We build surface-treatment machines to order for tank contractors, one customer at a time. They now paint steel storage tanks from scaffolding and want a magnetic robot that climbs the wall and sprays it.

1. Volume: about 40 robots a year.
2. Wall: vertical steel, 10 mm or thicker, on tanks of 20 m diameter and up, inside and outside, with welds standing 5 mm proud. It must drive at any heading. A change-over by hand between inside and outside is acceptable.
3. Hold: at least twice the hanging load at a friction of 0.6, with 15 kg of hose and cable hanging from it. It stays put when power fails or a stop is pressed.
4. Output: 100 m²/h with a spray fan 250 mm high. The gun travels at least 850 mm across the wall at 0.5 m/s; the robot drives at 5 m/min. Neither wheels nor hoses may touch wet paint.
5. Gun: airless, 250 bar, plus 1.5 kg of fittings and hose. The nozzle stands 270 to 340 mm off the wall, set once per job.
6. The driver on the ground must see the spray and be warned of obstacles above.
7. Supply from our ground station: 48 V DC, 700 W continuous, with paint and air.
8. Mass: 50 kg. It travels in a crate of 1,400 x 950 x 500 mm inside, ground lines unplugged.
9. It goes on and off the wall with a site hoist, also when dead. A separate safety line arrests a fall at 6 kN (EN 360).
10. Rain and overspray. Our customers ventilate the work area, so no explosion-proof rating is needed.
11. Cost: below 18,000 dollars each, parts and labour.
12. We are a machining shop. Our mills take plate up to 650 x 400 mm; larger plate goes on a router. We pay for simple dies and forming tools, but not for injection moulds or press tools.

# The design

## What hangs on the wall

The pieces add up to about 57 kg. With 15 kg of lines, (57 + 15) x 9.81 = 710 N hangs on the tyres. Twice that at a friction of 0.6 needs 2 x 710 / 0.6 = 2,370 N of pressure on the driven tyres. Everything near the wall must also pass a 5 mm weld, and every millimetre of gap costs pull.

## Where the gun, wheels and magnets go

| Choice | Taken | Alternative | Why it loses |
|---|---|---|---|
| Gun's place | Above the robot, which works downwards | Below it, working upwards | The hoses would hang across fresh paint |
| Gun's travel | Straight rail | Swinging arm, 500 mm long | For 850 mm it swings 58° each way and the gun rises and falls 237 mm, so it needs a second axis |
| Drive | Two rollers on one line and a caster | Four driven wheels | Two more servo and reducer sets, and two wheels dragged sideways in every turn |
| Magnets | Permanent, in the rollers and between them | Rollers only | 2 x 660 = 1,320 N, against 2,370 |
| | | Electromagnets | They let go when power fails |

The gun's axis lies 219 mm above the line where the tyres touch. The lower edge of a 250 mm fan lands 94 mm above that line, so tyres and hoses stay on unpainted wall.

## Pulling hard past a 5 mm weld

Each roller holds a still magnet unit inside a turning aluminium drum. Six neodymium blocks of 60 x 50 x 20 mm lie between the rollers, behind a 1 mm skin that stands 9.7 mm off the wall. The estimated pulls on 10 mm plate are 2,200 N there and 660 N at each roller. Weight and the caster's share leave about 3,100 N on the driven tyres: 0.6 x 3,100 / 710 = 2.6.

Inside a 20 m tank the wall falls away from the middle of the 568 mm roller line by 284² / 20,000 = 4 mm. The middle unit therefore hangs on 1 mm spacers that are changed for 3 mm ones. Two smaller units beside the caster, 450 N each, keep the tail on the wall.

## Torque at each axis

| Axis | Needs | Has |
|---|---|---|
| Each roller | 710 x 0.09 / 2 = 32 N m to hold, about 35 to climb; about 73 to turn on the spot, 88 on rough plate (estimates) | Motor 1.27 x 160 x 0.65 = 132 N m; reducer 87 continuous; brake 1.3 x 160 = 208 |
| Carriage | About 30 N to reverse; 31 N of weight with the rail upright | Motor 0.64 x 5 / 0.0191 = 168 N, rated at 100; brake 79 N |
| Gun's clamp on its rod, set by hand | 0.95 N m | Clamp about 2.8 N m, 1.2 at the worst fit |
| Caster | 1,200 N | 250 kg rating |

A 400 W servo lies fore and aft and drives each roller through a right-angle gearbox and a 160:1 strain wave set. The wall's force must not reach that reducer. The roller runs on two 35 mm bore angular contact bearings on a fixed hollow spindle, and a shaft through the spindle carries torque only.

The carriage runs on a size 15 profile guide, drawn by a 15 mm toothed belt. The pulley moves 24 x 5 = 120 mm per turn, so 1,500 rpm through 5:1 gives 0.6 m/s. The gun hangs from a 12 mm steel lance. Stand-off is set with a wing screw and tilt with a pivot screw, because two more motor axes would only serve a job-by-job setting.

## A frame larger than the mill

The 6 mm deck measures 686 x 470 mm, too large for the mills. It is laser-cut and drilled in jigs, and the two drives, which must stand in line, sit on a milled cross beam 576 mm long. One deck dowel stands in a round hole and the other in a slot, since two jigs won't agree on a 300 mm spacing.

Two ribs, 10 x 50 mm at the root, take the caster's load to the beam: with its wheel trailing, 1,200 x 310 / (2 x 4,167) = 45 MPa without help from the deck, and about 90 where M5 threads halve the width, against a yield of 240. The lower root screws take up to 1,200 x 310 / (2 x 40) = 4,650 N each; their preload and fatigue are still to be worked out. The safety line pulls in the deck's plane: 6,000 / (24 x 6) = 42 MPa beside the eye; three times that at the hole's edge is still under 240.

## Materials and processes at 40 a year

| Pieces | Material | Process |
|---|---|---|
| Cross beam, drive housings, the rail's end blocks, saddle | 6061-T6 | Milled from plate |
| Deck, cheeks, small plates | 6061-T6 | Laser, then drilled in jigs |
| Side wall, hood, front panel, axle guard | 5052 sheet | Laser, rolled or bent |
| Spindles, drive shafts | 42CrMo4 | Turned; smooth seats for bearings |
| Wheel hubs, drums, covers, posts | 6061-T6 | Turned |
| Tyres | NBR | Vulcanised onto grooved rims |
| Magnet yokes | S235, which carries flux | Laser or milled |
| Rail beam, base and cover strip | 6063-T6 | Extruded, sawn, drilled and slotted |
| Body cover | ASA | Vacuum-formed with draft, trimmed in two |

Bought: servos, gearboxes, reducers, bearings, magnets, guide, belt, caster, gun, camera, ultrasonic sensor, drives, die-cast box and plugs. Ordinary IP65 servos suffice, as no explosion-proof rating is asked.

## Lines that hang, and a gun that moves

Umbilical, paint hose and air hang from a support grip in an eye at the tail, so no plug carries their weight. The paint hose is clamped at the carriage and at a post on the tail. Between them it is a free loop of 715 mm for a longest span of 660. The rail motor's leads run in the beam's duct and go in with their plugs on.

Any stop opens a contactor. Its auxiliary contact also drops each drive's safe-torque-off input. Without that, the motors of a descending robot could feed the drives and hold the brakes open.

## Building it, and getting it off the wall

Beam, ribs and deck come first, then the two drives as finished modules, the box, the magnets, the body, the rail, built on the bench, then the main cover, and last the hose post and the shackle. The middle magnets are wound down one at a time between brass screws, since each lands with about 1,150 N. Once its screws are out and the hose post is off, the main cover slides off rearwards without touching the rail. A worn tyre is exchanged with its hub in the workshop.

The hoist eye lies above the centre of mass with the carriage parked at the left. Two M12 jack screws, turned by hand, lift the rollers 35 mm off the wall, so a dead robot comes off the same way.

## Check against the brief

| Need | Verdict |
|---|---|
| 1, 12 Volume, shop | Partly met: no injection mould or press tool, but the tyres need a vulcanising mould, and two of the rail's three extrusion dies are for hollow sections and so not simple. Will the buyer pay for these three tools? If not, the tyres must be wrapped, cured and ground without a mould, and both profiles made as open sections, with their stiffness worked out again |
| 2 Welds, curvature | To be tested, as margins over a 5 mm weld are thin: 1 mm at the drums, less the tyres' squash; an estimated 0.8 mm at the middle magnets inside a 20 m tank and 1.6 mm at the rear ones outside it |
| 3 Hold | To be tested: estimated 2.6 on flat plate, 2.3 inside a 20 m tank. Brakes hold 208 N m against 32. Before release the hold must also be worked out outside a tank, with all tyres up on a 5 mm seam, and across the wall, where the lines alone turn the robot with 147 x 0.55 = 81 N m. Below 2, the magnets must be stronger |
| 4 Output | Met: 977 mm between the buffers, about 930 between the limit sensors, at 0.6 m/s; drive 6.2 m/min; a pass and a step take about 4 s before reversing time, and 100 m²/h allows 7.6 s for a pass of 850 mm |
| 4 Wet paint | Met: 94 mm clear |
| 5 Gun | Met: 250 bar gun, 259 to 359 mm to the front of the tip guard. Carrying 1.5 kg more: to be tested |
| 6 Sight, warning | Camera on the lance, 2 m sensor looking up; to be tested in spray |
| 7 Supply | 48 V met; the draw against 700 W is to be tested |
| 8 Mass | Missed: about 57 kg |
| 8 Crate | Met: about 1,250 x 850 x 440 mm, with the paint hose's loop pressed down and its tail coiled up |
| 9 Hoist, dead removal, arrest | Sized for 1,500 N and 6 kN; to be tested. A dead robot comes off only with someone beside it |
| 10 Weather | To be tested |
| 11 Cost | Not costed; parts and labour must be added up against 18,000 dollars before release. Two driven rollers, hand-set gun, bought caster and box, and stock-cut pieces serve it |

Weak spots that stay open:

- Turning on rough plate takes 88 N m, just over the reducer's continuous 87. Its maker must confirm that for short turns, or a larger one is needed.
- The gun clamp has little reserve at its worst fit. Its bore needs a closer limit, or the clamp a screw tightened with a key.
- The safety line rises through the spray at the right end of the gun's travel. A pass must stop short of it there, or the line leaves a shadow in the paint. A pass of 850 mm from the left limit sensor ends about 90 mm short of the line as drawn; the controller must be set to that.
- The brakes have no hand release, so someone must reach a dead robot and turn the jacks. Whoever goes up works from a lifting platform or a suspended cradle, clipped to a line of their own, and it must be on hand at every job, which adds its hire. The handbook, still to be written, must set the order. First the ground station is switched off and the paint hose's pressure let down. Then the hoist's line is hooked into its eye and drawn taut, and a second rope is tied to the hoop: a robot that died across the wall swings upright as it comes free, and this rope lets the tail down slowly. Before the jacks are turned, the carriage is pushed to the left end by hand, against its brake's 79 N and, with the rail upright, another 31 N of weight. With the carriage anywhere else, the robot would hang askew. Will the buyer take such a recovery? If not, the drives need a release that works from the ground.

## 7 kg too heavy

This I don't accept, and it holds up the release. Its cure isn't yet in the model that follows, nor is any change to tyres and profiles, which holds up only the order for those tools.

The robot is about 7 kg too heavy; its magnets alone weigh 6.2 kg. Deck, wheel hubs and rail profiles must be lightened, at the cost of more machining, and their strength worked out again. They weigh only about 11 kg together and can't yield all 7, so would the buyer take a heavier robot, since a hoist lifts it?

design.py (build123d, millimetres) builds the pieces and their assembly, and ends with product, the parts list, where each made piece names the folder of its shop programs. Its other words: bodies: what moves as one, the first standing still; joins: how the copies of a body hold; joints: a tree, each at 0 in the pose drawn; holds_by: the pair that keeps a setting, or hand, or load; stops: copies that meet at the end of a range; couples: gears, screws, belts and cables; rolls: how it runs on the floor; cables: drawn only; order: each copy with the way it comes from, and how far; show: about six seconds of the product at work; comes_out: pulls right out; along: threaded on before the wire is fixed; yearly: how many are made in a year; spec: the ratings, loads, sizes and flows of such a product; drives: what moves each axis; tools: tool points with their payload; unit: two parts of one bought reducer or screw. Part 1 of 5:

FILE: design.py
"""Magnetic wall-climbing tank coating robot.

The tank wall is z = 0 and +y points up the wall. The origin lies under the centre of the cover's round end.
"""

from functools import cache
from itertools import pairwise
from math import cos, radians, sin, tan

from build123d import *


# ---------------------------------------------------------------- fasteners (ISO 261, ISO 273)
PITCH = {3: 0.5, 4: 0.7, 5: 0.8, 6: 1.0, 8: 1.25, 10: 1.5, 12: 1.75}
CLEARANCE = {3: 3.4, 4: 4.5, 5: 5.5, 6: 6.6, 8: 9.0, 10: 11.0, 12: 13.0}
CAP_HEAD = {3: 5.5, 4: 7.0, 5: 8.5, 6: 10.0, 8: 13.0}
COUNTERBORE = {4: 8.0, 5: 9.5}
NUT = {4: (7, 3.2), 6: (10, 5.2), 10: (16, 8.4), 12: (18, 10.8)}  # across flats, height
WASHER = {4: (4.3, 9, 0.8), 6: (6.4, 12, 1.6)}  # ISO 7089
CLINCH = {4: (5.4, 7.9), 5: (6.4, 8.7)}  # self-clinching nuts: hole, body
SUNK_HEAD = 2.24  # ISO 10642 head, in thread diameters
GLAND_PITCH, GLAND_THREAD, GLAND_NUT_T, GLAND_PLAY = 1.5, 8, 3, 0.3
GLANDS = {12: (15, 22, 6.5), 16: (19, 25, 10), 20: (24, 30, 13)}  # across flats, length, bore
CONNECTORS = {8: (10, 32, 13), 12: (15, 36, 14), 17: (21, 46, 16), 23: (27, 58, 18), 28: (36, 62, 16)}  # by coupling thread: plug's diameter and length, socket's length
SENSOR_MOUNT = (8, 1, 10)  # rear thread of an M8 socket: diameter, pitch, across flats
PLUG_GRIP = 9
LEAD_IN = 0.5
SLIP = 0.04  # play of a pilot, taken off the shaft
SNUG = 0.01  # play of the pilots that centre the reducer (H6/h6)
PRESS = 0.01  # a bearing's seat is so much under size, and a shoulder or ring backs each side
PIN_PRESS = 0.02  # the hole for an m6 pin is reamed so much under size
SIDES = (-1, 1)


def grid(dx, dy, x=0, y=0):
    """The four corners of a rectangle."""
    return [(x + i * dx / 2, y + j * dy / 2) for i in SIDES for j in SIDES]


def bolt_circle(d, count, start=0):
    return [(d / 2 * cos(radians(start + 360 * k / count)), d / 2 * sin(radians(start + 360 * k / count))) for k in range(count)]


def both_sides(*points):
    return [(side * x, y) for side in SIDES for x, y in points]


# ---------------------------------------------------------------- chassis
BODY_R, FRONT_Y, SHEET_T, BEND_R = 296, 100, 2, 2
DECK_Z, DECK_T = 140, 6
DECK_TOP = DECK_Z + DECK_T
CROSS_L, CROSS_T, CROSS_H = 576, 20, 100  # cross beam
MOTOR_WINDOW, CROSS_WINDOW, CROSS_WINDOWS = (134, 68), (70, 68), both_sides((153, -6), (231, -6))
# The caster bears up 1,200 N between the rear magnets. Two cross ribs, before and behind it, take that to two deck ribs, and these to the beam.
RIB_X, RIB_T, RIB_L, RIB_H, RIB_ROOT, RIB_Y = 106, 10, 324, 30, 50, FRONT_Y - CROSS_T
CROSS_RIB_Y, CROSS_RIB_L = (-135, -235), 2 * RIB_X - RIB_T
RIB_TOP_HOLES, CROSS_RIB_HOLES = range(25, RIB_L, 45), (-75, -25, 25, 75)  # from the beam, and from the middle
RIB_ROOT_HOLES, RIB_JOINT_HOLES, RIB_SUNK = (10, 40), (8, 22), 5.5  # below the deck
DECK_BOLT_Y, DECK_DOWEL = 87, (6, 16)
DECK_SLOT_L = 8  # the right dowel places the deck; the left one stands in a slot that points at it, and only squares the deck
DECK_BOLTS = both_sides(*[(x, DECK_BOLT_Y) for x in (115, 184, 260)])
DECK_DOWELS, PANEL_BOLTS = both_sides((150, DECK_BOLT_Y)), both_sides((45, DECK_BOLT_Y + 1), (222, DECK_BOLT_Y + 1))
RIB_TOP_BOLTS = both_sides(*[(RIB_X, RIB_Y - d) for d in RIB_TOP_HOLES]) + [(x, y) for y in CROSS_RIB_Y for x in CROSS_RIB_HOLES]
RIB_ROOT_BOLTS = both_sides(*[(RIB_X, DECK_Z - d) for d in RIB_ROOT_HOLES])  # x, z
RIB_JOINT_BOLTS = [(y, DECK_Z - d) for y in CROSS_RIB_Y for d in RIB_JOINT_HOLES]  # y, z
WALL_H, WALL_NOTCH, WALL_WINDOW = 76, (7, 13), (152, 62)
POST_D, POST_ANGLES, SIDE_POST_Y = 20, (40, 75), 70  # angles from the rear
POST_R = BODY_R - SHEET_T - POST_D / 2
POST_SEATS = [(side * POST_R * sin(radians(a)), -POST_R * cos(radians(a)), side * a - 90) for side in SIDES for a in POST_ANGLES]
POST_SEATS += [(side * POST_R, SIDE_POST_Y, side * 90 - 90) for side in SIDES]  # x, y and the way that each faces
WALL_SCREW_Z, COVER_SCREW_Z = 32, 70  # above the deck
PANEL_W, PANEL_FLANGE, PANEL_NOTCH = 587, 17.5, 14  # notched, so that the deck screws clamp no sheet or paint
COVER_TOP, COVER_H, COVER_T, COVER_GAP, COVER_DRAFT = 230, 20, 3, 1, 3
COVER_CORNER, COVER_EDGE = 12, 7
COVER_SEAM_Y, COVER_SEAM = 32, 1  # under the rail, so that the cover slides off without it
COVER_R = BODY_R + COVER_GAP + COVER_T
HATCH_Y, HATCH_R, HATCH_SEAM = -48, 90, 1.5
HATCH_RING, HATCH_RING_T = (74, 100), 3  # inner and outer radius
HATCH_SCREWS = bolt_circle(162, 3, -90)
HOOD_W, HOOD_FRONT, HOOD_Z, HOOD_FLANGE = 594, 188, 196, (572, 20)
HOOD_BOLTS, HOOD_NOTCH = [(x, 186) for x in (-240, -130, 130, 240)], (24, 6)  # x, z
STRIP_W, STRIP_T, STRIP_BOLT_Y = 22, 4, 178
CHEEK_T, CHEEK_FRONT, CHEEK_FOOT, CHEEK_ARM = 8, 186, 100, 144
CHEEK_X = (CROSS_L + CHEEK_T) / 2
CHEEK_BOLTS = [(FRONT_Y - CROSS_T / 2, z) for z in (110, 129)]  # y, z
STRIP_BOLTS = both_sides((CHEEK_X, STRIP_BOLT_Y), (44, STRIP_BOLT_Y))
HOOD_SIDE_BOLTS = both_sides((CHEEK_X, 116))
HOOP_R, HOOP_D, HOOP_END, HOOP_END_BOLT = 314, 16, 180, 164
HOOP_Z = DECK_TOP + HOOP_D / 2
LUG_Y, LUG_W, LUG_REACH, EYE_X, EYE_LUG = 32, 26, 324, 342, 40
EYE_LUG_ROOT, EYE_BUSH, EYE_PRESS = 130, (12.5, 16, 24, 5), 0.03  # bush: bore, shank, flange, and how far it stands out each side
SHACKLE_JAW, SHACKLE_EYE, SHACKLE_BAR, SHACKLE_REACH, SHACKLE_BOLT = 17, (25, 10), 9.5, 30, (12, 56)  # 3/8 inch, 1 t
ROPE_ANGLE = 16
ROPE_D, ROPE_SLEEVE, SLEEVE_COLLAR = 5, [(456, 395, 120), (477, 482, 110)], (22, 10)  # collar: diameter, length
HOSE_POST_AT, HOSE_POST, HOSE_POST_SLANT = (8, -335), (12, 20, 66), 30  # its top aims the hose away from the cover
HOSE_POST_HOLES = [(0, -5), (0, 5)]
HOOK_EYE, HOOK_LUG = (12.5, 16, 20, 1.5), 28  # a bush for a snap hook: bore, shank, flange and its thickness
GRIP_EYE = (36, -356)  # under the base plug's end, so that no turn draws the umbilical taut
HOOP_BOLTS = [(-HOOP_R, LUG_Y), (0, -HOOP_R), (HOOP_R, LUG_Y)]
SPACER_D, SPACER_L = 12, HOOP_R - HOOP_D / 2 - CHEEK_X - CHEEK_T / 2

# ---------------------------------------------------------------- drive modules; stations are distances from the centre plane
AXLE_Y, WHEEL_R = 195, 90
GEARBOX_X, GEARBOX_W, GEARBOX_NECK, GEARBOX_PILOT, GEARBOX_SHAFT = 33, 60, 70, 40, 14
GEARBOX_BOLTS = bolt_circle(52, 4, 45)
SERVO_W, SERVO_L, SERVO_PILOT = 60, 130, 50  # 60 mm servo flange
SERVO_BOLTS, SERVO_EAR = bolt_circle(70, 4, 45), 7
SOCKET_SPAN = 28  # the power socket lies outboard of the encoder's
LID_X, LID_T, LID_W, LID_SPIGOT = GEARBOX_X + GEARBOX_W / 2, 8, 98, 5
LID_BOLTS, LID_RELIEF = grid(82, 82), (8, 3.5)  # room in the spigot for the heads of the spline's screws
HOUSING_X, HOUSING_T, HOUSING_H, HOUSING_FRONT, HOUSING_CORNER = LID_X + LID_T, 29, 100, 63, 12
HOUSING_BACK = FRONT_Y - AXLE_Y
NOSE_D, NOSE_L, NOSE_BORE = 92, 16, 67
FOOT_BOLTS, FOOT_DOWELS, DOWEL_D, DOWEL_L = (-40, -14, 14, 40), (-27, 27), 6, 20
FOOT_X = HOUSING_X + HOUSING_T / 2
ORING_D, ORING_CORD, ORING_GROOVE = 88, 2, (2.8, 1.5)
SPLINE_D, SPLINE_T, SPLINE_SEAT = 85, 10, 16  # size 25 strain wave set
SPLINE_BOLTS = bolt_circle(75, 12, 15)
SPLINE_X = HOUSING_X + SPLINE_SEAT - SPLINE_T
FLEX_D, FLEX_L, FLEX_BOSS, FLEX_BORE, REDUCTION = 62.6, 36, 3, 20, 160
FLEX_BOLTS = bolt_circle(30, 6)
WAVE_HUB, WAVE_RETAINER = (-4, 13), (5.3, 20, 1.2)  # ends of the wave generator's hub, and the washer on it
SHAFT_X, SHAFT_D, SHAFT_HEX, SHAFT_HEX_L = SPLINE_X + FLEX_L, 19.5, 17, 22
SHAFT_FLANGE, SHAFT_COLLAR = (44, 10), (23, 1)  # diameter, length
SHAFT_BEARING, WHEEL_BEARING, LIP_SEAL = (20, 32, 7), (35, 62, 14), (45, 55, 7)  # bore, outside, width
SPINDLE_X, SPINDLE_FLANGE_T, SPINDLE_PILOT, SPINDLE_BORE = HOUSING_X + HOUSING_T + NOSE_L, 14, 3, 21
SPINDLE_BOLTS, SPINDLE_SUNK = bolt_circle(79, 8), 5.5
SHAFT_BEARING_X = SHAFT_X + SHAFT_FLANGE[1] + SHAFT_COLLAR[1]
# Only the drive flange holds the shaft lengthwise: its bearing's outer ring slides in an H7 bore, against a wave spring.
FLOAT_PLAY, FLOAT_SPRING = 0.02, (27, 31.6, 2)  # bore, outside, fitted height
LOCKNUT_D, LOCKNUT_T, LOCKNUT_PITCH, RELIEF = 52, 11, 1.5, (32.8, 3)  # GUK 7 with a nylon insert
ROLLER_IN, ROLLER_OUT, TYRE_W, RIM_R = 102, 284, 40, 83
ROLLER_X = (ROLLER_IN + ROLLER_OUT) / 2
TREAD_COUNT, TREAD_NOTCH, TYRE_EDGE = 45, (3, 4, 15), 2  # notch: depth, width, length
RIM_GROOVES, RIM_GROOVE = (8, 20, 32), (4, 1.5)  # they key the tyre; width, depth
HUB_W, HUB_MOUTH_R, HUB_LIP, HUB_DISH_R, HUB_DISH = 49, 60, 3, 77, 36
HUB_SEAT, HUB_BOSS_R, HUB_BOSS, HUB_SHOULDER_D = 46, 38, 64, 55
HUB_BOLTS, HUB_POCKET = bolt_circle(86, 6), (50, 71, 7)  # inner and outer radius, depth
INNER_BEARING_X, OUTER_BEARING_END = ROLLER_IN + HUB_SEAT, ROLLER_OUT - HUB_SEAT
SPINDLE_L, RELIEF_Z = OUTER_BEARING_END + LOCKNUT_T + 2 * LOCKNUT_PITCH - SPINDLE_X, OUTER_BEARING_END - 2 - SPINDLE_X
DRUM_L, DRUM_R, DRUM_BORE_R, BAND_R, BAND_W = ROLLER_OUT - ROLLER_IN - 2 * TYRE_W, 83, 81, 84, 14
DRUM_SPIGOT, DRUM_PLAY, DRUM_ANGLES = HUB_W - TYRE_W, 0.1, range(30, 360, 60)  # H8/f7
FLANGE_X, FLANGE_D, FLANGE_T, FLANGE_HUB, SEAL_COVER_T = ROLLER_OUT - HUB_DISH, 104, 8, (36, 28), 6
FLANGE_RECESS = 5  # for the spindle's end
CAP_R, CAP_T, CAP_BOSS_D, CAP_RECESS = 58, 3, 42, 2
MAGNET_GAP, MAGNET_T, MAGNET_W, MAGNET_REACH, SEPARATOR_T, YOKE_T = 11, 30, 37, 48, 6, 8
YOKE_LIP, YOKE_RIB_L, MAGNET_PLAY = (4, 3), 76, 0.2  # lips and a rib place the magnets; width, height
MAGNET_R = WHEEL_R - MAGNET_GAP
YOKE_DROP = MAGNET_R - MAGNET_T - YOKE_T
HANGER_R, HANGER_T, HANGER_WEB, HANGER_FOOT, SPINDLE_FLAT, SPINDLE_FLAT_L = 26, 36, 40, (10, 80), 1, 32
YOKE_BOLTS, HANGER_SET_Z = grid(66, 20), (-9, 9)
# The locknut clamps inner rings, spacers and hanger solid; the outer spacer is faced to suit, which sets the bearings' preload.
BEARING_SPACER = (WHEEL_BEARING[0] + 0.1, 42, ROLLER_X - HANGER_T / 2 - INNER_BEARING_X - WHEEL_BEARING[2])
# The robot goes on and off the wall upright, on a taut hoist line that is hooked into the eye over its centre of mass, with the carriage
# parked at the left; the safety rope at its side stays slack and takes only a fall. Two jack screws set it down and lift it off.
# At 35 of lift the front magnets pull 160 N in all, and 250 N at the hood tips it free.
HOIST_EYE = (-31, 269)
JACK_X, JACK_Y, JACK_M, JACK_L, JACK_PAD, JACK_CLEAR = 89, 52, 12, 130, (10, 4), 12  # y from the axle
JACK_TURNS = (-75, 27)  # from the parked place: out of the housing, and to full lift
JACK_BORE = (12.5, 28)  # from top and underside, to the thread
GUARD_W, GUARD_R, GUARD_LEGS = 164, 10, (130, 23)
GUARD_BOLT_X, GUARD_BOLT_Y = 76, (50, -55)  # y from the axle
GUARD_TOP = WHEEL_R + HOUSING_H / 2 + SHEET_T
TIE_T, TIE_W, TIE_NOSE_W, TIE_Y = 4, 108, 56, (172, 262, 282)
TIE_BOLTS = both_sides((42, 244), (42, 208))
STEM_BLOCK = (124, 24, HOOD_Z - GUARD_TOP - TIE_T)
STEM_BLOCK_Y = TIE_Y[0] + STEM_BLOCK[1] / 2
STEM_BLOCK_WINDOW, STEM_BLOCK_WINDOWS = (38, 18), both_sides((37, -2))
STEM_BLOCK_BOLTS = both_sides((15, STEM_BLOCK_Y))
SONAR_Z, STEM_D, STEM_L, STEM_THREAD, STEM_PITCH, STEM_BORE = 172, 14, 27, (12, 15), 1.5, 5
STEM_NECK = (9.6, 3)  # thread relief
PANEL_GROMMET = (4, 18, 23)  # bore, hole, flange; it is split, and its hole passes the sonar lead's plug
CAN_D, CAN_L, CAN_WALL, CAN_FLOOR, SONAR_L, SONAR_FACE = 50, 68, 2, 15, 24, (32, 4)

# ---------------------------------------------------------------- belly magnet, between the rollers
# On 10 mm plate, with the tyres squashed, it pulls about 2,200 N, each roller's magnet 660 and each rear unit 450. That leaves 3,100 N
# on the tyres, which at a friction of 0.6 hold 2.6 times the 700 N of robot and hanging hose. It clears a 5 mm weld outside a 20 m tank.
BELLY_Y, BELLY_GAP, BELLY_MAGNET, BELLY_SKIN = 168, 11, (50, 60, 20), 1
BELLY_POINTS, BELLY_RELIEF = [(x, y) for y in (-35, 35) for x in (-53, 0, 53)], 6.6  # poles alternate like a chessboard
BELLY_CASE, BELLY_YOKE, BELLY_RAMP = (162, 156), (162, 132), (5, 30)  # the ramps' height and angle
BELLY_EARS, BELLY_SKIN_L, BELLY_JACK_M = (194, 18), 136, 8
MAGNET_ROOM = 0.3  # a pocket is so much deeper than its magnet, for the magnet's tolerance and the epoxy
BELLY_BOLTS, BELLY_CASE_BOLTS = grid(178, 96, y=9), both_sides((53, 0))
BELLY_YOKE_Z, BELLY_DEPTH = BELLY_GAP + BELLY_MAGNET[2], BELLY_MAGNET[2] + MAGNET_ROOM
BELLY_SPACER = (6.4, 12, WHEEL_R - HOUSING_H / 2 - BELLY_YOKE_Z - YOKE_T)  # inside a 20 m tank one of 3 keeps the hold and clears a weld

# ---------------------------------------------------------------- rear support
CASTER_Y, CASTER_R, CASTER_W, CASTER_TRAIL, CASTER_PLATE = -185, 50, 36, 45, (100, 85, 5)
CASTER_BOLTS, CASTER_HOLE, CASTER_WASHER = grid(80, 60), 9, (6.4, 17, 3)
REAR_UNITS = both_sides((152, -140))
REAR_MAGNET, REAR_SPAN, REAR_YOKE, REAR_YOKE_T = (50, 15), 58, (60, 118), 10
REAR_BOLTS, REAR_STUDS, STUD_L = [(-21, 0), (21, 0)], [(0, -35), (0, 35)], 135
# Driving sideways outside a 20 m tank, the cases lose 2.1 to the wall's bulge, 0.5 to the wheels' squash and 0.3 to the deck's sag,
# and clear a 5 mm weld by 1.6. A ramp all round takes a seam up to 4 higher.
REAR_CASE, REAR_CLEAR, REAR_SKIN, REAR_RAMP = (66, 124), 9.5, 1, (4, 30)  # the ramp's height and angle
REAR_DEPTH = REAR_MAGNET[1] + MAGNET_ROOM
REAR_YOKE_Z = REAR_CLEAR + REAR_SKIN + REAR_DEPTH
STUD_POINTS = [(x + dx, y + dy) for x, y in REAR_UNITS for dx, dy in REAR_STUDS]

# ---------------------------------------------------------------- cross rail; y and z are from the middle of its underside
RAIL_Y, RAIL_POST_X, RAIL_POST_D, RAIL_POST_NECK, RAIL_POST_TOP = 57, 83, 18, 14, 231
RAIL_FOOT, FOOT_HEEL_Y, BEAM_BOLT_Y = (18, 82, 8), 12, 16
RAIL_POSTS = both_sides((RAIL_POST_X, FOOT_HEEL_Y), (RAIL_POST_X, RAIL_Y + BEAM_BOLT_Y))
BEAM_L, BEAM_W, BEAM_H, BEAM_WALL, BEAM_DUCT, BEAM_WEB, BEAM_GROOVE = 1050, 70, 20, 3, 14, 2.5, (3.5, 6)
BEAM_Z = RAIL_POST_TOP + RAIL_FOOT[2]
RAIL_Z = BEAM_Z + BEAM_H
BEAM_BOLTS = grid(2 * RAIL_POST_X, 2 * BEAM_BOLT_Y)
BASE_BOLTS = grid(750, 37) + grid(960, 37)
# Every lead of the rail goes in with its plug on: the motor's lie down into the beam's open duct, and all go down by ways that pass a plug.
DROP_X, TROUGH_Y, DROP_SLOT, DROP_SLOT_Y = -46, 19, (28, 12), 18.5  # where the rail's leads go down
DUCT_MOUTH, PLUG_WAY, BUSH_SPLIT = 9, 32, 0.5
GROMMET_Y, GROMMET = 65, (30, 35, 41)  # bore, hole, flange
BASE_START, BASE_END, BASE_W, BASE_H, BASE_WALL = -560, 504, 66, 38.5, 2.5
BASE_FLOOR, BASE_BOSS, GUIDE_SEAT, RETURN_DUCT = 6, (9, 10), (26, 16), (20, 3, 10)
END_BOLTS = grid(57, 28, y=20)
GUIDE_L, GUIDE_X, GUIDE_W, GUIDE_H, GUIDE_PITCH = 1050, -30, 15, 12.5, 60  # size 15 profile guide
GUIDE_HOLES, GUIDE_SUNK = 18, 5.3
GUIDE_BOLTS = [(GUIDE_X + (k - (GUIDE_HOLES - 1) / 2) * GUIDE_PITCH, 0) for k in range(GUIDE_HOLES)]
SLIDER, SLIDER_TOP, SLIDER_BOLTS = (57, 34, 19.5), 40, grid(26, 26)
LID_STRIP_W, LID_STRIP_Z, LID_STRIP_SHOULDER, LID_STRIP_TOP, LID_STRIP_WALL, LID_STRIP_HOLLOW = 57, 48.5, 52.5, 59, 2.5, 36
LID_STRIP_PINS, STRIP_PIN = both_sides((22.5, 51.7)), (3, 16)
LID_STRIP_FLOAT = 1  # it hangs from the end plate, and slides on the pins at the drive end
IDLER_BLOCK_L, IDLER_GAP, IDLER_FLOOR, IDLER_X, IDLER_SLOT = 52, 22, 3, 530, 18
AXLE_D, AXLE_L, TENSION_Y, IDLER_BEARING = 10, 52, 19, (10, 22, 6)
END_PLATE_T, DRIVE_PLATE_T, END_PLATE_CORNER = 6, 8, 8
PULLEY_X, PULLEY_Z, PULLEY_TEETH, BELT_PITCH = -644, 25.5, 24, 5  # HTD 5M
PULLEY_R, PULLEY_W, PULLEY_FLANGE, BELT_W, BELT_T = 18.5, 20, (21, 1.5), 15, 1.7  # the belt's back, without its teeth
BELT_WINDOW, BELT_RUNS = (20, 8.6), (-PULLEY_R - BELT_T / 2, PULLEY_R + BELT_T / 2)
NECK_L, NECK_Y, NECK_H, NECK_WINDOW = 45, (-19, 24), 60, (19, 46)
NECK_BOLTS, NECK_SUNK = grid(29, 26), 4.4  # about the pulley's height
NECK_DOWELS, NECK_DOWEL = [(19, -20), (19, 20)], (4, 12)  # they line up the pulley with the belt
NECK_X = BASE_START - DRIVE_PLATE_T - NECK_L
HEAD_BACK, HEAD_H, HEAD_T, HEAD_BORE, HEAD_BORE_L, HEAD_BEARING = 28, 56, 42, 44, 30.5, (12, 28, 8)
HEAD_BOLTS = grid(45, 45)
# A sleeve backs the pulley bearing's inner ring through the bore in the block's back, and a screw in the gearbox shaft's centre hole draws
# the shaft in against it, so that no balls carry the force. A cap then closes the bore.
ANVIL_BORE, BORE_CAP_T, BORE_CAP_SEAT, BORE_CAP_WALL = 22, 4, 3, 1.2  # H8 for the cap
DRAW_THREAD = (4, 10)  # DIN 332 centre hole: thread, depth
PLANETARY_D, PLANETARY_L, PLANETARY_RATIO = 76, 22, 5
PLANETARY_EAR, PLANETARY_SUNK = 10, 9
RAIL_MOTOR_W, RAIL_MOTOR_CORNERS, RAIL_MOTOR_L, RAIL_MOTOR_PILOT = 54, 68, 88, 36
RAIL_MOTOR_BOLTS = bolt_circle(58, 4)
BUFFER, BUFFER_POINTS = (10, 15), both_sides((15.5, 27))
TRAVEL = (BASE_START + BUFFER[1] + SLIDER[0] / 2, BASE_END - BUFFER[1] - SLIDER[0] / 2)
SENSOR, SENSOR_X, DOG_Y, DOG_GAP = (25, 8, 8), (-505, 0, 450), 20, 1  # limit, home, limit
LEAD_D, LEAD_Y, LEAD_Z = 2.5, 27, 12  # the limit sensors' leads run in the base's side recess, out of the dog's way
LEAD_CLIP, LEAD_CLIP_WALL, LEAD_CLIP_MOUTH = (13, 13, 1), 0.6, 2  # its self-adhesive pad
LEAD_CLIP_X = [DROP_X + side * d for side in SIDES for d in range(40, 440, 120)]

# ---------------------------------------------------------------- carriage, lance, gun and camera
CARRIAGE_X = -423
SADDLE_W, WING_T, WING_H, WING_TOP = 76, 8, 13, 21.5
CHANNEL_Z = PULLEY_Z + PULLEY_R - SLIDER_TOP  # where the belt lies on the saddle
BELT_SQUEEZE = 0.3  # the clamps press the belt's back so far before they seat on the saddle
SADDLE_T = CHANNEL_Z + BELT_T - BELT_SQUEEZE
BELT_CLAMP, BELT_CLAMP_X, BELT_CLAMP_BOLT_Y = (30, 33, 3), 22.5, 12
TOOTH_GROOVE, CLAMPED_TEETH = (3.2, 2.2), 6
BRIDGE_L, BRIDGE_T, BRIDGE_BODY, BRIDGE_BOLTS = 44, 5, (30, 52, 22), grid(30, SADDLE_W - WING_T)
BRIDGE_PINCH, SLIT = [(13.5, -13), (13.5, 13)], 1.5
LANCE_D, LANCE_RISE, LANCE_START, LANCE_L, CLAMP_BORE = 12, 12, -28, 369, 12.05
LANCE_Z = SLIDER_TOP + WING_TOP + LANCE_RISE
LANCE_END = LANCE_START + LANCE_L
CRANK_T, CRANK_SOCKET, CRANK_W, CRANK_TOP, CRANK_ARM, CRANK_REACH = 18, 14, 18, 10, (-60, -46), 46
ROD_Y, ROD_L, ROD_SEAT, ROD_WASHER = 34, 123, 3, (6.4, 18, 1.6)  # the rod stands so far beyond the lance's end
CLAMP_W, CLAMP_T, CLAMP_ENDS, CLAMP_PIVOT, CLAMP_PINCH, PIVOT_BORE = 22, 20, (-27, 20), 18, 13, 5.2
SWIVEL_BORE, SWIVEL_SLIT_END = 12.03, -13  # for ground bar 12 h6; the slit runs on behind the bore, so that fingers close the jaws
GUN_DROP, GUN_W, GUN_INLET, GUN_AIR_Z = 25, 36, (-28, 30), 26
NEEDLE_PISTON, NEEDLE_LIFT = 32, 2
CAMERA_Y, CAMERA = 312, (18, 18, 30)
WAVE_WASHER, WAVE_GAP = (5.3, 11, 0.5), 0.6  # DIN 137
WING_SCREW = (5, 20, 25, 12)  # DIN 316: thread, length, span, height
HOSE_ON_LANCE = [(-377, 393, 345), (-373, 335, 350), (-383, 270, 350), (-398, 195, 346)]
AIR_BESIDE, CAMERA_BESIDE, BUNDLE_CENTRE = (-6, 0), (-3.9, 3.9), (-2, 0)  # sideways and upward from the paint hose
BUNDLE_D, BINDING = 12.4, (15, 12)  # binding: diameter, length
CLIP_Y, CLIP_SPAN, CLIP_ANGLE, CLIP_W, CLIP_WALL = 64, 14.5, 40, 8, 1.5
HOSE_CLAMP_RISE, HOSE_CLAMP = 14, (17, 12)  # outside, width
LOOP_TIPS, GUARD_D = [((-380, -18, 394), (0.35, -0.55, 0.8)), ((-24, -292, 290), (0.45, 0, -0.9))], 15  # where the hose leaves its two spring guards, and which way
BIGHT_Y, BIGHT, GRIP_L, TAIL_Y = -500, (110, 300), 80, -900  # the hanging lines; bight: width, length

# ---------------------------------------------------------------- electrics; inside the box, places are from the middle of its underside
BOX_Y, BOX, BOX_WALL, BOX_CORNER, BOX_BOSS_D = -115, (275, 175, 63), 2.5, 8, 10
BOX_LID_T, GASKET_T, GASKET_FITTED = 3, 1, 0.8
BOX_LID_BOLTS = [(x, y) for x in (-131, 0, 131) for y in (-81, 81)]
BOX_PLATE, BOX_PLATE_WINDOW, BOX_BOLTS = (248, 148, 5), (122, 28), grid(232, 134)
BOX_FLOOR = BOX_WALL + BOX_PLATE[2]
FLOOR_GLAND_Y, FRONT_SOCKET_Z, WALL_GLAND_Z = 11, 47, 46
MOTOR_GLANDS, ENCODER_GLANDS = (both_sides((GEARBOX_X + k * SOCKET_SPAN / 2, FLOOR_GLAND_Y)) for k in (1, -1))
GLAND_WINDOW, GLAND_WINDOW_Y = (190, 80), -84  # in the deck, which the box closes
RAIL_SOCKET, SIGNAL_SOCKETS = (DROP_X, FRONT_SOCKET_Z), {"encoder": (-20, FRONT_SOCKET_Z), "sonar": (61, FRONT_SOCKET_Z)}
SENSOR_SOCKETS = [(x, FRONT_SOCKET_Z) for x in (14, 28, 42)]  # in the order of the sensors
UMBILICAL, UMBILICAL_D = (36, 38), 15  # x, and z above the deck
BASE_FLANGE, BASE_BODY, BASE_SOCKET_BOLTS = (36, 3), (26, 24), grid(28, 28)  # the base socket: side, thickness; diameter, depth
PORT_BLOCK, PORT_Y, PORT_BOLTS = (160, 12, 64), -282, both_sides((46, 6))
STOP_PORT, CAMERA_PORT, AIR_PORTS = (-38, WALL_GLAND_Z), (66, WALL_GLAND_Z), [(-6, 24), (66, 22)]
STOP_D, STOP_HEAD, STOP_DEPTH = 22, (30, 38), 45  # the head stands out so far that a 60 mm palm meets it first
STOP_PANEL, STOP_RECESS, STOP_THREAD = 4, (36, 50), 12  # a 22 mm button (IEC 60947-5-1) clamps 1 to 6; the recess takes its nut and contacts
PORT_BOLT_POINTS = [(x, PORT_Y + y) for x, y in PORT_BOLTS]
REAR_GLANDS, SIDE_GLAND = [(-65, WALL_GLAND_Z), CAMERA_PORT, STOP_PORT], (45, WALL_GLAND_Z)  # valve, camera, stop button; resistor
VALVE_AT, VALVE, VALVE_BOLTS = (-205, -40), (26, 64, 40), [(-18, 0), (18, 0)]
RESISTOR_AT, RESISTOR, RESISTOR_BOLTS = (205, -50), (46, 66, 24), [(0, -37), (0, 37)]  # on the deck, which cools it
EARTH_Z, EARTH_ANGLE, BOX_STUD_Y, RAIL_EARTH_X = 30, 45, -25, -80
EARTH_LUG, EARTH_BARREL, CONTACT_WASHER = (4.3, 8, 0.8), (5, 7, 15), (4.3, 8, 0.8)  # barrel: diameter, start, end
DECK_EARTHS = [(175, BOX_Y + BOX_STUD_Y, 180), (180, -180, EARTH_ANGLE - 90), (DROP_X - 7, 40, 90)]  # for box, hose and rail: x, y, way
EAR_T = 2.5  # mounting feet of the bought units
DRIVES_AT, DRIVE, DRIVE_BOLTS = [(x, 50) for x in (-78, 0, 78)], (60, 50, 18), both_sides((33.5, 0))
DRIVE_PLUGS = {"motor": (-16, 12), "encoder": (16, 12), "supply": (-16, -14), "bus": (16, -14), "stop": (0, -1)}
CONVERTER_AT, CHOPPER_AT, CONVERTER, CONVERTER_BOLTS = (-92, 3), (92, 3), (44, 30, 18), both_sides((25.5, 0))  # both in the same case
CONTACTOR_AT, CONTACTOR, CONTACTOR_BOLTS = (100, -42), (40, 34, 24), [(0, -20.5), (0, 20.5)]
TERMINAL_AT, TERMINAL, TERMINAL_BOLTS = (52, -46), (48, 24, 26), [(0, -15.5), (0, 15.5)]
PLUG_H, POLE_PITCH = 6, 7.62
BOARD_AT, BOARD, BOARD_RISE, BOARD_HOLES = (-50, -46), (106, 54, 1.6), 6, grid(97, 45)
BOARD_CORNER, BOARD_HOLE_D = 2, 3.2
HEADERS = {"supply": (-33, 21), "limits": (-14, 21), "sonar": (5, 21), "drives": (21, 21), "console": (36, 21),
           "valve": (-15, -21), "camera": (12, -21), "stop": (33, -21)}


def moved_by(centre, points):
    return [(centre[0] + x, centre[1] + y) for x, y in points]


UNIT_BOLTS = [p for at in DRIVES_AT for p in moved_by(at, DRIVE_BOLTS)] + moved_by(CONVERTER_AT, CONVERTER_BOLTS)
UNIT_BOLTS += moved_by(CHOPPER_AT, CONVERTER_BOLTS) + moved_by(CONTACTOR_AT, CONTACTOR_BOLTS) + moved_by(TERMINAL_AT, TERMINAL_BOLTS)

# ================================================================ features
UP, DOWN = (Align.CENTER, Align.CENTER, Align.MIN), (Align.CENTER, Align.CENTER, Align.MAX)
FLIP = Rot(180, 0, 0)
FACING = {"+X": Rot(0, 90, 0), "-X": Rot(0, -90, 0), "+Y": Rot(-90, 0, 0), "-Y": Rot(90, 0, 0), "+Z": Rot(0, 0, 0), "-Z": FLIP}


def seats(side, level, points=((0, 0),)):
    """Places on the face that looks toward side, each with its z pointing out; points hold the two other coordinates."""
    k = "XYZ".index(side[1])
    return [Pos(*p[:k], level, *p[k:]) * FACING[side] for p in points]


def on(side, level, points=((0, 0),)):
    return Locations(*seats(side, level, points))


def radial(r, z, angles):
    return [Rot(0, 0, a) * Pos(r, 0, z) * FACING["+X"] for a in angles]


def drill(d, depth):
    Cylinder(d / 2, depth, align=DOWN, mode=Mode.SUBTRACT)


def pointed_hole(d, depth):
    drill(d, depth)
    with Locations((0, 0, -depth)):
        Cone(0, d / 2, 0.3 * d, align=DOWN, mode=Mode.SUBTRACT)


def lead_in(d, size=LEAD_IN):
    Cone(d / 2, d / 2 + size, size, align=DOWN, mode=Mode.SUBTRACT)


def tap(m, depth):
    """A blind thread, drilled two pitches deeper."""
    drill(m, depth)
    drill(m - PITCH[m], depth + 2 * PITCH[m])


def countersink(m, depth, proud=0):
    """On a round face the cone starts proud of it."""
    drill(CLEARANCE[m], depth + proud)
    lead_in(CLEARANCE[m], (SUNK_HEAD * m - CLEARANCE[m]) / 2 + proud)


def counterbore(m, depth, sunk):
    drill(CLEARANCE[m], depth)
    drill(COUNTERBORE[m], sunk)


def turned(*corners):
    """Revolves a half section about z. A corner is (radius, z), or (radius, z, chamfer)."""
    with BuildSketch(Plane.XZ) as section:
        Polygon(*[c[:2] for c in corners], align=None)
        for r, z, *size in corners:
            if size:
                chamfer(section.vertices().sort_by_distance((r, z, 0))[0], size[0])
    revolve(section.sketch, Axis.Z)


def hexagon(flats, start, length, mode=Mode.ADD):
    with BuildSketch(Plane.XY.offset(start)) as section:
        RegularPolygon(flats / 2, 6, major_radius=False)
    extrude(section.sketch, length, mode=mode)


def slab(size, corner, at=(0, 0, 0), mode=Mode.ADD):
    """A block with round upright corners, standing on at."""
    with BuildSketch(Plane(origin=at)) as outline:
        RectangleRounded(size[0], size[1], corner)
    extrude(outline.sketch, size[2], mode=mode)


def d_outline(r, front, corner=0):
    """The body's plan: a half circle at the rear, straight sides and a square front."""
    with BuildSketch() as plan:
        with BuildLine():
            CenterArc((0, 0), r, 180, 180)
            Polyline((r, 0), (r, front), (-r, front), (-r, 0))
        make_face()
        if corner:
            fillet(plan.vertices().group_by(Axis.Y)[-1], corner)
    return plan.sketch


# ================================================================ chassis
def make_deck():
    with BuildSketch() as eye_lug:
        with Locations((EYE_X, LUG_Y)):
            Circle(EYE_LUG / 2)
        with Locations((POST_R, LUG_Y)):
            Rectangle(POST_D, EYE_LUG_ROOT, align=(Align.MAX, Align.CENTER))
        make_hull()
    with BuildSketch() as tail_lug:
        with Locations((0, LUG_W - BODY_R), (0, -HOOP_R), HOSE_POST_AT):
            Circle(LUG_W / 2)
        with Locations((GRIP_EYE[0], LUG_W - BODY_R), GRIP_EYE):
            Circle(HOOK_LUG / 2)
        make_hull()
    with BuildPart() as deck:
        with BuildSketch():
            add(d_outline(BODY_R, FRONT_Y))
            add([eye_lug.sketch, tail_lug.sketch])
            with Locations((0, LUG_Y)):
                RectangleRounded(2 * LUG_REACH, LUG_W, 6)
            with Locations((0, GLAND_WINDOW_Y)):
                RectangleRounded(*GLAND_WINDOW, 12, mode=Mode.SUBTRACT)
        extrude(amount=DECK_T)
        m5, m6 = HOOP_BOLTS + PORT_BOLT_POINTS + moved_by(HOSE_POST_AT, HOSE_POST_HOLES), DECK_BOLTS + [seat[:2] for seat in POST_SEATS]
        for m, points in ((5, m5), (6, m6), (10, STUD_POINTS)):
            with on("+Z", DECK_T, points):
                drill(CLEARANCE[m], DECK_T)
        with on("+Z", DECK_T, moved_by((0, CASTER_Y), CASTER_BOLTS)):
            drill(6, DECK_T)  # for self-clinching studs
        left_dowel, right_dowel = DECK_DOWELS
        with on("+Z", DECK_T, [right_dowel]):
            drill(DECK_DOWEL[0] + SLIP, DECK_T)
        with BuildSketch():
            with Locations(left_dowel):
                SlotOverall(DECK_SLOT_L, DECK_DOWEL[0] + SLIP)
        extrude(amount=DECK_T, mode=Mode.SUBTRACT)
        with on("+Z", DECK_T, [(EYE_X, LUG_Y)]):
            drill(EYE_BUSH[1], DECK_T)
        with on("+Z", DECK_T, [GRIP_EYE]):
            drill(HOOK_EYE[1], DECK_T)
        with on("+Z", DECK_T, RIB_TOP_BOLTS):
            countersink(5, DECK_T)
        with on("-Z", 0, RAIL_POSTS):
            countersink(6, DECK_T)
        m4 = PANEL_BOLTS + moved_by(VALVE_AT, VALVE_BOLTS) + moved_by(RESISTOR_AT, RESISTOR_BOLTS) + [point[:2] for point in DECK_EARTHS]
        for m, points in ((4, m4), (5, moved_by((0, BOX_Y), BOX_BOLTS))):
            with on("+Z", DECK_T, points):
                drill(m, DECK_T)  # M4, M5
    return deck.part


def make_cross_beam():
    """z points to the rear, from the face that carries the drives."""
    with BuildPart() as beam:
        Box(CROSS_L, CROSS_H, CROSS_T, align=UP)
        slab((*MOTOR_WINDOW, CROSS_T), 8, mode=Mode.SUBTRACT)
        for x, y in CROSS_WINDOWS:
            slab((*CROSS_WINDOW, CROSS_T), 10, (x, y, 0), Mode.SUBTRACT)
        with on("+Z", CROSS_T, both_sides(*[(FOOT_X, y) for y in FOOT_BOLTS])):
            drill(CLEARANCE[8], CROSS_T)
        with on("-Z", 0, both_sides(*[(FOOT_X, y) for y in FOOT_DOWELS])):
            drill(DOWEL_D + SLIP, CROSS_T)
            lead_in(DOWEL_D + SLIP)
        with on("+Y", CROSS_H / 2, [(x, FRONT_Y - y) for x, y in DECK_BOLTS]):
            tap(6, 14)
        with on("+Y", CROSS_H / 2, [(x, FRONT_Y - y) for x, y in DECK_DOWELS]):
            pointed_hole(DECK_DOWEL[0] - PIN_PRESS, DECK_DOWEL[1] - 4)
        with on("-Z", 0, moved_by((0, -WHEEL_R), RIB_ROOT_BOLTS)):
            counterbore(5, CROSS_T, RIB_SUNK)
        for side, name in zip(SIDES, ("-X", "+X")):
            with on(name, side * CROSS_L / 2, [(z - WHEEL_R, FRONT_Y - y) for y, z in CHEEK_BOLTS]):
                tap(6, 14)
    return beam.part


def make_deck_rib():
    """Drawn in the robot's y and z."""
    back, under = RIB_Y - RIB_L, DECK_Z - RIB_H
    with BuildPart() as rib:
        with BuildSketch():
            Polygon((RIB_Y, DECK_Z), (back, DECK_Z), (back, under), (CROSS_RIB_Y[0], under), (RIB_Y, DECK_Z - RIB_ROOT), align=None)
        extrude(amount=RIB_T / 2, both=True)
        with Locations(*seats("+Y", DECK_Z, [(RIB_Y - d, 0) for d in RIB_TOP_HOLES]), *seats("+X", RIB_Y, [(DECK_Z - d, 0) for d in RIB_ROOT_HOLES])):
            tap(5, 12)
        with on("+Z", RIB_T / 2, RIB_JOINT_BOLTS):
            drill(CLEARANCE[5], RIB_T)
    return rib.part


def make_cross_rib():
    """Drawn in the robot's x and z, from the deck's underside."""
    with BuildPart() as rib:
        Box(CROSS_RIB_L, RIB_H, RIB_T, align=(Align.CENTER, Align.MAX, Align.CENTER))
        with on("+Y", 0, [(x, 0) for x in CROSS_RIB_HOLES]):
            tap(5, 12)
        for side, name in zip(SIDES, ("-X", "+X")):
            with on(name, side * CROSS_RIB_L / 2, [(-d, 0) for d in RIB_JOINT_HOLES]):
                tap(5, 12)
    return rib.part

def make_eye_bush():
    """Takes the shackle's bolt and fills its jaws; z = 0 is the deck's underside."""
    bore, shank, flange, proud = EYE_BUSH
    with BuildPart() as bush:
        turned((bore / 2, -proud), ((shank + EYE_PRESS) / 2, -proud, LEAD_IN), ((shank + EYE_PRESS) / 2, DECK_T), (flange / 2, DECK_T),
               (flange / 2, DECK_T + proud, LEAD_IN), (bore / 2, DECK_T + proud, LEAD_IN))
    return bush.part


def make_hook_eye():
    """Keeps a steel hook off the aluminium; z = 0 is under its flange."""
    bore, shank, flange, proud = HOOK_EYE
    with BuildPart() as eye:
        turned((bore / 2, -DECK_T, LEAD_IN), ((shank + EYE_PRESS) / 2, -DECK_T, LEAD_IN), ((shank + EYE_PRESS) / 2, 0), (flange / 2, 0),
               (flange / 2, proud, LEAD_IN), (bore / 2, proud, LEAD_IN))
    return eye.part


def make_hose_post():
    """Drawn in the robot's y and z, from the middle of its foot."""
    t, width, height = HOSE_POST
    half, rise = width / 2, width / 2 * tan(radians(HOSE_POST_SLANT))
    with BuildPart() as post:
        with BuildSketch() as outline:
            Polygon((-half, 0), (half, 0), (half, height + rise), (-half, height - rise), align=None)
            fillet(outline.vertices().filter_by(lambda v: v.Y > 0), 2)
        extrude(amount=t / 2, both=True)
        with on("-Y", 0, [(y, x) for x, y in HOSE_POST_HOLES]):
            tap(5, 12)
        with Locations(Pos(0, height) * Rot(0, 0, HOSE_POST_SLANT) * FACING["+Y"]):
            tap(5, 6.5)
    return post.part


def make_wall_post():
    with BuildPart() as post:
        turned((0, 0), (POST_D / 2, 0, LEAD_IN), (POST_D / 2, WALL_H, LEAD_IN), (0, WALL_H))
        with on("-Z", 0):
            tap(6, 16)
        with on("+X", POST_D / 2, [(0, WALL_SCREW_Z), (0, COVER_SCREW_Z)]):
            drill(5, POST_D)  # M5
    return post.part


def post_seats(r, z):
    """Places at radius r from the body's centre line, in front of each wall post."""
    return [Pos(x, y, z) * Rot(0, 0, way) * Pos(r - POST_R, 0, 0) * FACING["+X"] for x, y, way in POST_SEATS]


def make_side_wall():
    with BuildPart() as wall:
        with BuildSketch():
            add(d_outline(BODY_R, FRONT_Y))
            add(d_outline(BODY_R - SHEET_T, FRONT_Y), mode=Mode.SUBTRACT)
        extrude(amount=WALL_H)
        with Locations((0, -BODY_R, 0)):
            Box(WALL_WINDOW[0], 2 * POST_D, WALL_WINDOW[1], align=UP, mode=Mode.SUBTRACT)
        with Locations((0, FRONT_Y, WALL_H)):
            Box(2 * BODY_R, 2 * WALL_NOTCH[0], WALL_NOTCH[1], align=DOWN, mode=Mode.SUBTRACT)
        with Locations(*post_seats(BODY_R, WALL_SCREW_Z), *post_seats(BODY_R, COVER_SCREW_Z)):
            drill(CLEARANCE[5], 2 * SHEET_T)
        with Locations(*radial(BODY_R, EARTH_Z, [EARTH_ANGLE - 90])):
            drill(CLEARANCE[4], 2 * SHEET_T)
    return wall.part


def angle_sheet(width, leg_y, leg_z):
    """A bent angle along x with its outer corner on the axis; the signs of the legs say which way they run."""
    sy, sz = (SHEET_T if leg > 0 else -SHEET_T for leg in (leg_y, leg_z))
    with BuildSketch(Plane.YZ) as section:
        Polygon((0, 0), (leg_y, 0), (leg_y, sz), (sy, sz), (sy, leg_z), (0, leg_z), align=None)
        fillet(section.vertices().sort_by_distance((sy, sz, 0))[0], BEND_R)
        fillet(section.vertices().sort_by_distance((0, 0, 0))[0], BEND_R + SHEET_T)
    extrude(section.sketch, width / 2, both=True)


def make_front_panel():
    with BuildPart() as panel:
        angle_sheet(PANEL_W, -PANEL_FLANGE, WALL_H)
        with Locations(*[(side * PANEL_W / 2, 0, WALL_H) for side in SIDES]):
            Box(2 * WALL_NOTCH[0], 2 * SHEET_T, WALL_NOTCH[1], align=DOWN, mode=Mode.SUBTRACT)
        with on("+Z", SHEET_T, moved_by((0, -FRONT_Y), DECK_BOLTS)):
            drill(PANEL_NOTCH, SHEET_T)
            Box(PANEL_NOTCH, PANEL_NOTCH, SHEET_T, align=(Align.CENTER, Align.MAX, Align.MAX), mode=Mode.SUBTRACT)
        with on("+Z", SHEET_T, moved_by((0, -FRONT_Y), PANEL_BOLTS)):
            drill(CLEARANCE[4], SHEET_T)
        with on("+Y", 0, moved_by((0, -DECK_TOP), HOOD_BOLTS)):
            drill(CLEARANCE[4], SHEET_T)
        with on("+Y", 0, [(0, SONAR_Z - DECK_TOP)]):
            drill(PANEL_GROMMET[1], SHEET_T)
    return panel.part


def cover_body(inset, below=0):
    """The cover's outer shape less inset, carried on below its rim."""
    grown = below * tan(radians(COVER_DRAFT)) - inset
    with BuildPart() as body:
        with BuildSketch(Plane.XY.offset(-below)):
            add(d_outline(COVER_R + grown, FRONT_Y + COVER_R - BODY_R + grown, COVER_CORNER + grown))
        extrude(amount=COVER_H + below - inset, taper=COVER_DRAFT)
        fillet(body.faces().sort_by(Axis.Z)[-1].edges(), COVER_EDGE - inset)
    return body.part


def cover_shell():
    """The formed shell with its openings, from which the cover and its front strip are trimmed."""
    with BuildPart() as shell:
        add(cover_body(0))
        add(cover_body(COVER_T, below=1), mode=Mode.SUBTRACT)
        for d, points in ((2 * HATCH_R, [(0, HATCH_Y)]), (RAIL_POST_NECK + 1, RAIL_POSTS), (GROMMET[1], [(DROP_X, GROMMET_Y)])):
            with on("+Z", COVER_H, points):
                drill(d, COVER_T)
        with Locations(*post_seats(COVER_R, DECK_TOP + COVER_SCREW_Z - COVER_TOP + COVER_H)):
            drill(CLEARANCE[5], 2 * COVER_T)
    return shell.part


def make_cover():
    with BuildPart() as cover:
        add(cover_shell())
        split(bisect_by=Plane.XZ.offset(COVER_SEAM / 2 - COVER_SEAM_Y), keep=Keep.TOP)
        with on("+Z", COVER_H, both_sides((RAIL_POST_X, FOOT_HEEL_Y))):  # slots that leave the rail's rear posts
            Box(RAIL_POST_NECK + 1, COVER_SEAM_Y, COVER_T, align=(Align.CENTER, Align.MIN, Align.MAX), mode=Mode.SUBTRACT)
    return cover.part


def make_front_cover():
    with BuildPart() as cover:
        add(cover_shell())
        split(bisect_by=Plane.XZ.offset(-COVER_SEAM / 2 - COVER_SEAM_Y), keep=Keep.BOTTOM)
    return cover.part


def make_hatch():
    with BuildPart() as hatch:
        Cylinder(HATCH_R - HATCH_SEAM, COVER_T, align=UP)
        with on("+Z", COVER_T, HATCH_SCREWS):
            countersink(3, COVER_T)
    return hatch.part


def make_hatch_ring():
    with BuildPart() as ring:
        with BuildSketch():
            Circle(HATCH_RING[1])
            Circle(HATCH_RING[0], mode=Mode.SUBTRACT)
            with Locations(*both_sides((RAIL_POST_X, FOOT_HEEL_Y - HATCH_Y))):
                Circle(RAIL_POST_D / 2 + 1, mode=Mode.SUBTRACT)
                Rectangle(RAIL_POST_D + 2, RAIL_POST_D, align=(Align.CENTER, Align.MIN), mode=Mode.SUBTRACT)
        extrude(amount=HATCH_RING_T)
        with on("+Z", HATCH_RING_T, HATCH_SCREWS):
            drill(3, HATCH_RING_T)  # M3
    return ring.part


def make_hood():
    """The origin is the outer corner of its rear bend."""
    depth, wing_start = HOOD_FRONT - FRONT_Y, BEND_R + 2 * SHEET_T
    with BuildPart() as hood:
        angle_sheet(HOOD_FLANGE[0], depth, -HOOD_FLANGE[1])
        slab((HOOD_W, depth - wing_start, SHEET_T), 2, (0, (depth + wing_start) / 2, -SHEET_T))
        with Locations((0, 0, -HOOD_FLANGE[1])):  # room for the grommet of the sonar's lead
            Box(HOOD_NOTCH[0], 2 * SHEET_T, HOOD_NOTCH[1], align=UP, mode=Mode.SUBTRACT)
        with on("+Z", 0, moved_by((0, -FRONT_Y), STRIP_BOLTS + HOOD_SIDE_BOLTS)):
            drill(CLEARANCE[4], SHEET_T)
        with on("-Y", 0, moved_by((0, -HOOD_Z - SHEET_T), HOOD_BOLTS)):
            drill(CLINCH[4][0], SHEET_T)
    return hood.part


def make_hood_strip():
    with BuildPart() as strip:
        slab((HOOD_W, STRIP_W, STRIP_T), 2)
        with on("+Z", STRIP_T, moved_by((0, STRIP_W / 2 - HOOD_FRONT), STRIP_BOLTS)):
            drill(CLEARANCE[4], STRIP_T)
    return strip.part


def make_cheek():
    """Drawn in the robot's y and z."""
    back, step, under = FRONT_Y - CROSS_T, FRONT_Y + 0.5, DECK_Z - 0.5
    with BuildPart() as cheek:
        with BuildSketch() as outline:
            Polygon((back, CHEEK_FOOT), (step + 4, CHEEK_FOOT), (step + 48, CHEEK_ARM), (CHEEK_FRONT, CHEEK_ARM), (CHEEK_FRONT, HOOD_Z),
                    (step + 6, HOOD_Z), (step + 6, under + 20), (step, under + 14), (step, under), (back, under), align=None)
            fillet(outline.vertices().filter_by(lambda v: (v.X, v.Y) != (step, under)), 4)
        extrude(amount=CHEEK_T / 2, both=True)
        with on("+Z", CHEEK_T / 2, CHEEK_BOLTS):
            drill(CLEARANCE[6], CHEEK_T)
        with on("+Z", CHEEK_T / 2, [(HOOP_END_BOLT, HOOP_Z)]):
            drill(5, CHEEK_T)  # M5
        with on("+Y", HOOD_Z, [(HOOD_SIDE_BOLTS[0][1], 0), (STRIP_BOLT_Y, 0)]):
            tap(4, 12)
    return cheek.part


def make_hoop():
    with BuildPart() as hoop:
        with BuildLine() as path:
            Line((-HOOP_R, HOOP_END), (-HOOP_R, 0))
            CenterArc((0, 0), HOOP_R, 180, 180)
            Line((HOOP_R, 0), (HOOP_R, HOOP_END))
        with BuildSketch(Plane(origin=(-HOOP_R, HOOP_END, 0), z_dir=(0, -1, 0))):
            Circle(HOOP_D / 2)
        sweep(path=path.line)
        chamfer(hoop.edges().group_by(Axis.Y)[-1], 1)
        with on("-Z", -HOOP_D / 2, HOOP_BOLTS):
            tap(5, 10)
        with on("+X", HOOP_R + HOOP_D, [(HOOP_END_BOLT, 0)]):
            drill(CLEARANCE[5], 2 * (HOOP_R + HOOP_D))
    return hoop.part


def make_hoop_spacer():
    with BuildPart() as spacer:
        turned((CLEARANCE[5] / 2, 0), (SPACER_D / 2, 0, LEAD_IN), (SPACER_D / 2, SPACER_L, LEAD_IN), (CLEARANCE[5] / 2, SPACER_L))
    return spacer.part


# ================================================================ drive modules; z runs outward along the axle
def make_drive_housing():
    length = HOUSING_T + NOSE_L
    with BuildPart() as housing:
        with BuildSketch() as outline:
            with Locations(((HOUSING_FRONT + HOUSING_BACK) / 2, 0)):
                Rectangle(HOUSING_FRONT - HOUSING_BACK, HOUSING_H)
            fillet(outline.vertices().group_by(Axis.X)[-1], HOUSING_CORNER)
        extrude(amount=HOUSING_T)
        Cylinder(NOSE_D / 2, length, align=UP)
        with on("+Z", length):
            drill(NOSE_BORE, length)
            lead_in(NOSE_BORE)
        with on("-Z", 0):
            drill(SPLINE_D, SPLINE_SEAT)
            lead_in(SPLINE_D)
        with BuildSketch():
            Circle(ORING_D / 2 + ORING_GROOVE[0])
            Circle(ORING_D / 2, mode=Mode.SUBTRACT)
        extrude(amount=ORING_GROOVE[1], mode=Mode.SUBTRACT)
        with on("-Z", 0, LID_BOLTS):
            tap(5, 10)
        with on("-Z", SPLINE_SEAT, SPLINE_BOLTS):
            tap(4, 8)
        with on("+Z", length, SPINDLE_BOLTS):
            tap(5, 13)
        with on("-X", HOUSING_BACK, [(y, HOUSING_T / 2) for y in FOOT_BOLTS]):
            tap(8, 17)
        with on("-X", HOUSING_BACK, [(y, HOUSING_T / 2) for y in FOOT_DOWELS]):
            drill(DOWEL_D - PIN_PRESS, DOWEL_L / 2 + 2)
            lead_in(DOWEL_D - PIN_PRESS)
        for side, name in zip(SIDES, ("-Y", "+Y")):
            with on(name, side * HOUSING_H / 2, [(y, GUARD_BOLT_X - HOUSING_X) for y in GUARD_BOLT_Y]):
                tap(5, 10)
            with on(name, side * HOUSING_H / 2, [(BELLY_Y + y - AXLE_Y, x - HOUSING_X) for x, y in BELLY_BOLTS if x > 0]):
                tap(6, 13)
            with on(name, side * HOUSING_H / 2, [(JACK_Y, JACK_X - HOUSING_X)]):
                drill(*JACK_BORE)
        with on("+Y", HOUSING_H / 2, [(JACK_Y, JACK_X - HOUSING_X)]):
            drill(JACK_M, HOUSING_H)  # M12
    return housing.part


def make_housing_lid():
    with BuildPart() as lid:
        slab((LID_W, LID_W, LID_T), 8)
        Cylinder((SPLINE_D - SNUG) / 2, LID_T + LID_SPIGOT, align=UP)
        chamfer(lid.edges().sort_by(Axis.Z)[-1], 0.3)
        with on("-Z", 0):
            drill(GEARBOX_PILOT, LID_T + LID_SPIGOT)
            lead_in(GEARBOX_PILOT)
        with on("+Z", LID_T + LID_SPIGOT, GEARBOX_BOLTS):
            countersink(5, LID_T + LID_SPIGOT)
        with on("+Z", LID_T + LID_SPIGOT, SPLINE_BOLTS):
            drill(*LID_RELIEF)
        with on("-Z", 0, LID_BOLTS):
            drill(CLEARANCE[5], LID_T)
    return lid.part


def make_spindle():
    seat, neck, pilot = WHEEL_BEARING[0] / 2, LIP_SEAL[0] / 2, (NOSE_BORE - SNUG) / 2
    shoulder, relief = INNER_BEARING_X - SPINDLE_X, RELIEF_Z
    room, bore = SHAFT_FLANGE[0] / 2 + 2, (SHAFT_BEARING[1] + FLOAT_PLAY) / 2
    bearing = SHAFT_BEARING_X - SPINDLE_X
    stop = bearing + SHAFT_BEARING[2] + FLOAT_SPRING[2]
    with BuildPart() as spindle:
        turned((room, -SPINDLE_PILOT), (pilot, -SPINDLE_PILOT, LEAD_IN), (pilot, 0), (NOSE_D / 2, 0, LEAD_IN), (NOSE_D / 2, SPINDLE_FLANGE_T, LEAD_IN),
               (neck, SPINDLE_FLANGE_T), (neck, shoulder, 1), (seat, shoulder), (seat, relief), (RELIEF[0] / 2, relief),
               (RELIEF[0] / 2, relief + RELIEF[1]), (seat, relief + RELIEF[1]), (seat, SPINDLE_L, 1), (SPINDLE_BORE / 2, SPINDLE_L),
               (SPINDLE_BORE / 2, stop), (bore, stop), (bore, bearing, LEAD_IN), (room, bearing))
        with on("+Z", SPINDLE_FLANGE_T, SPINDLE_BOLTS):
            counterbore(5, SPINDLE_FLANGE_T, SPINDLE_SUNK)
        with on("+Y", seat, [(0, ROLLER_X - SPINDLE_X)]):  # flat for the hanger's set screws
            Box(2 * seat, SPINDLE_FLAT_L, SPINDLE_FLAT, align=DOWN, mode=Mode.SUBTRACT)
    return spindle.part
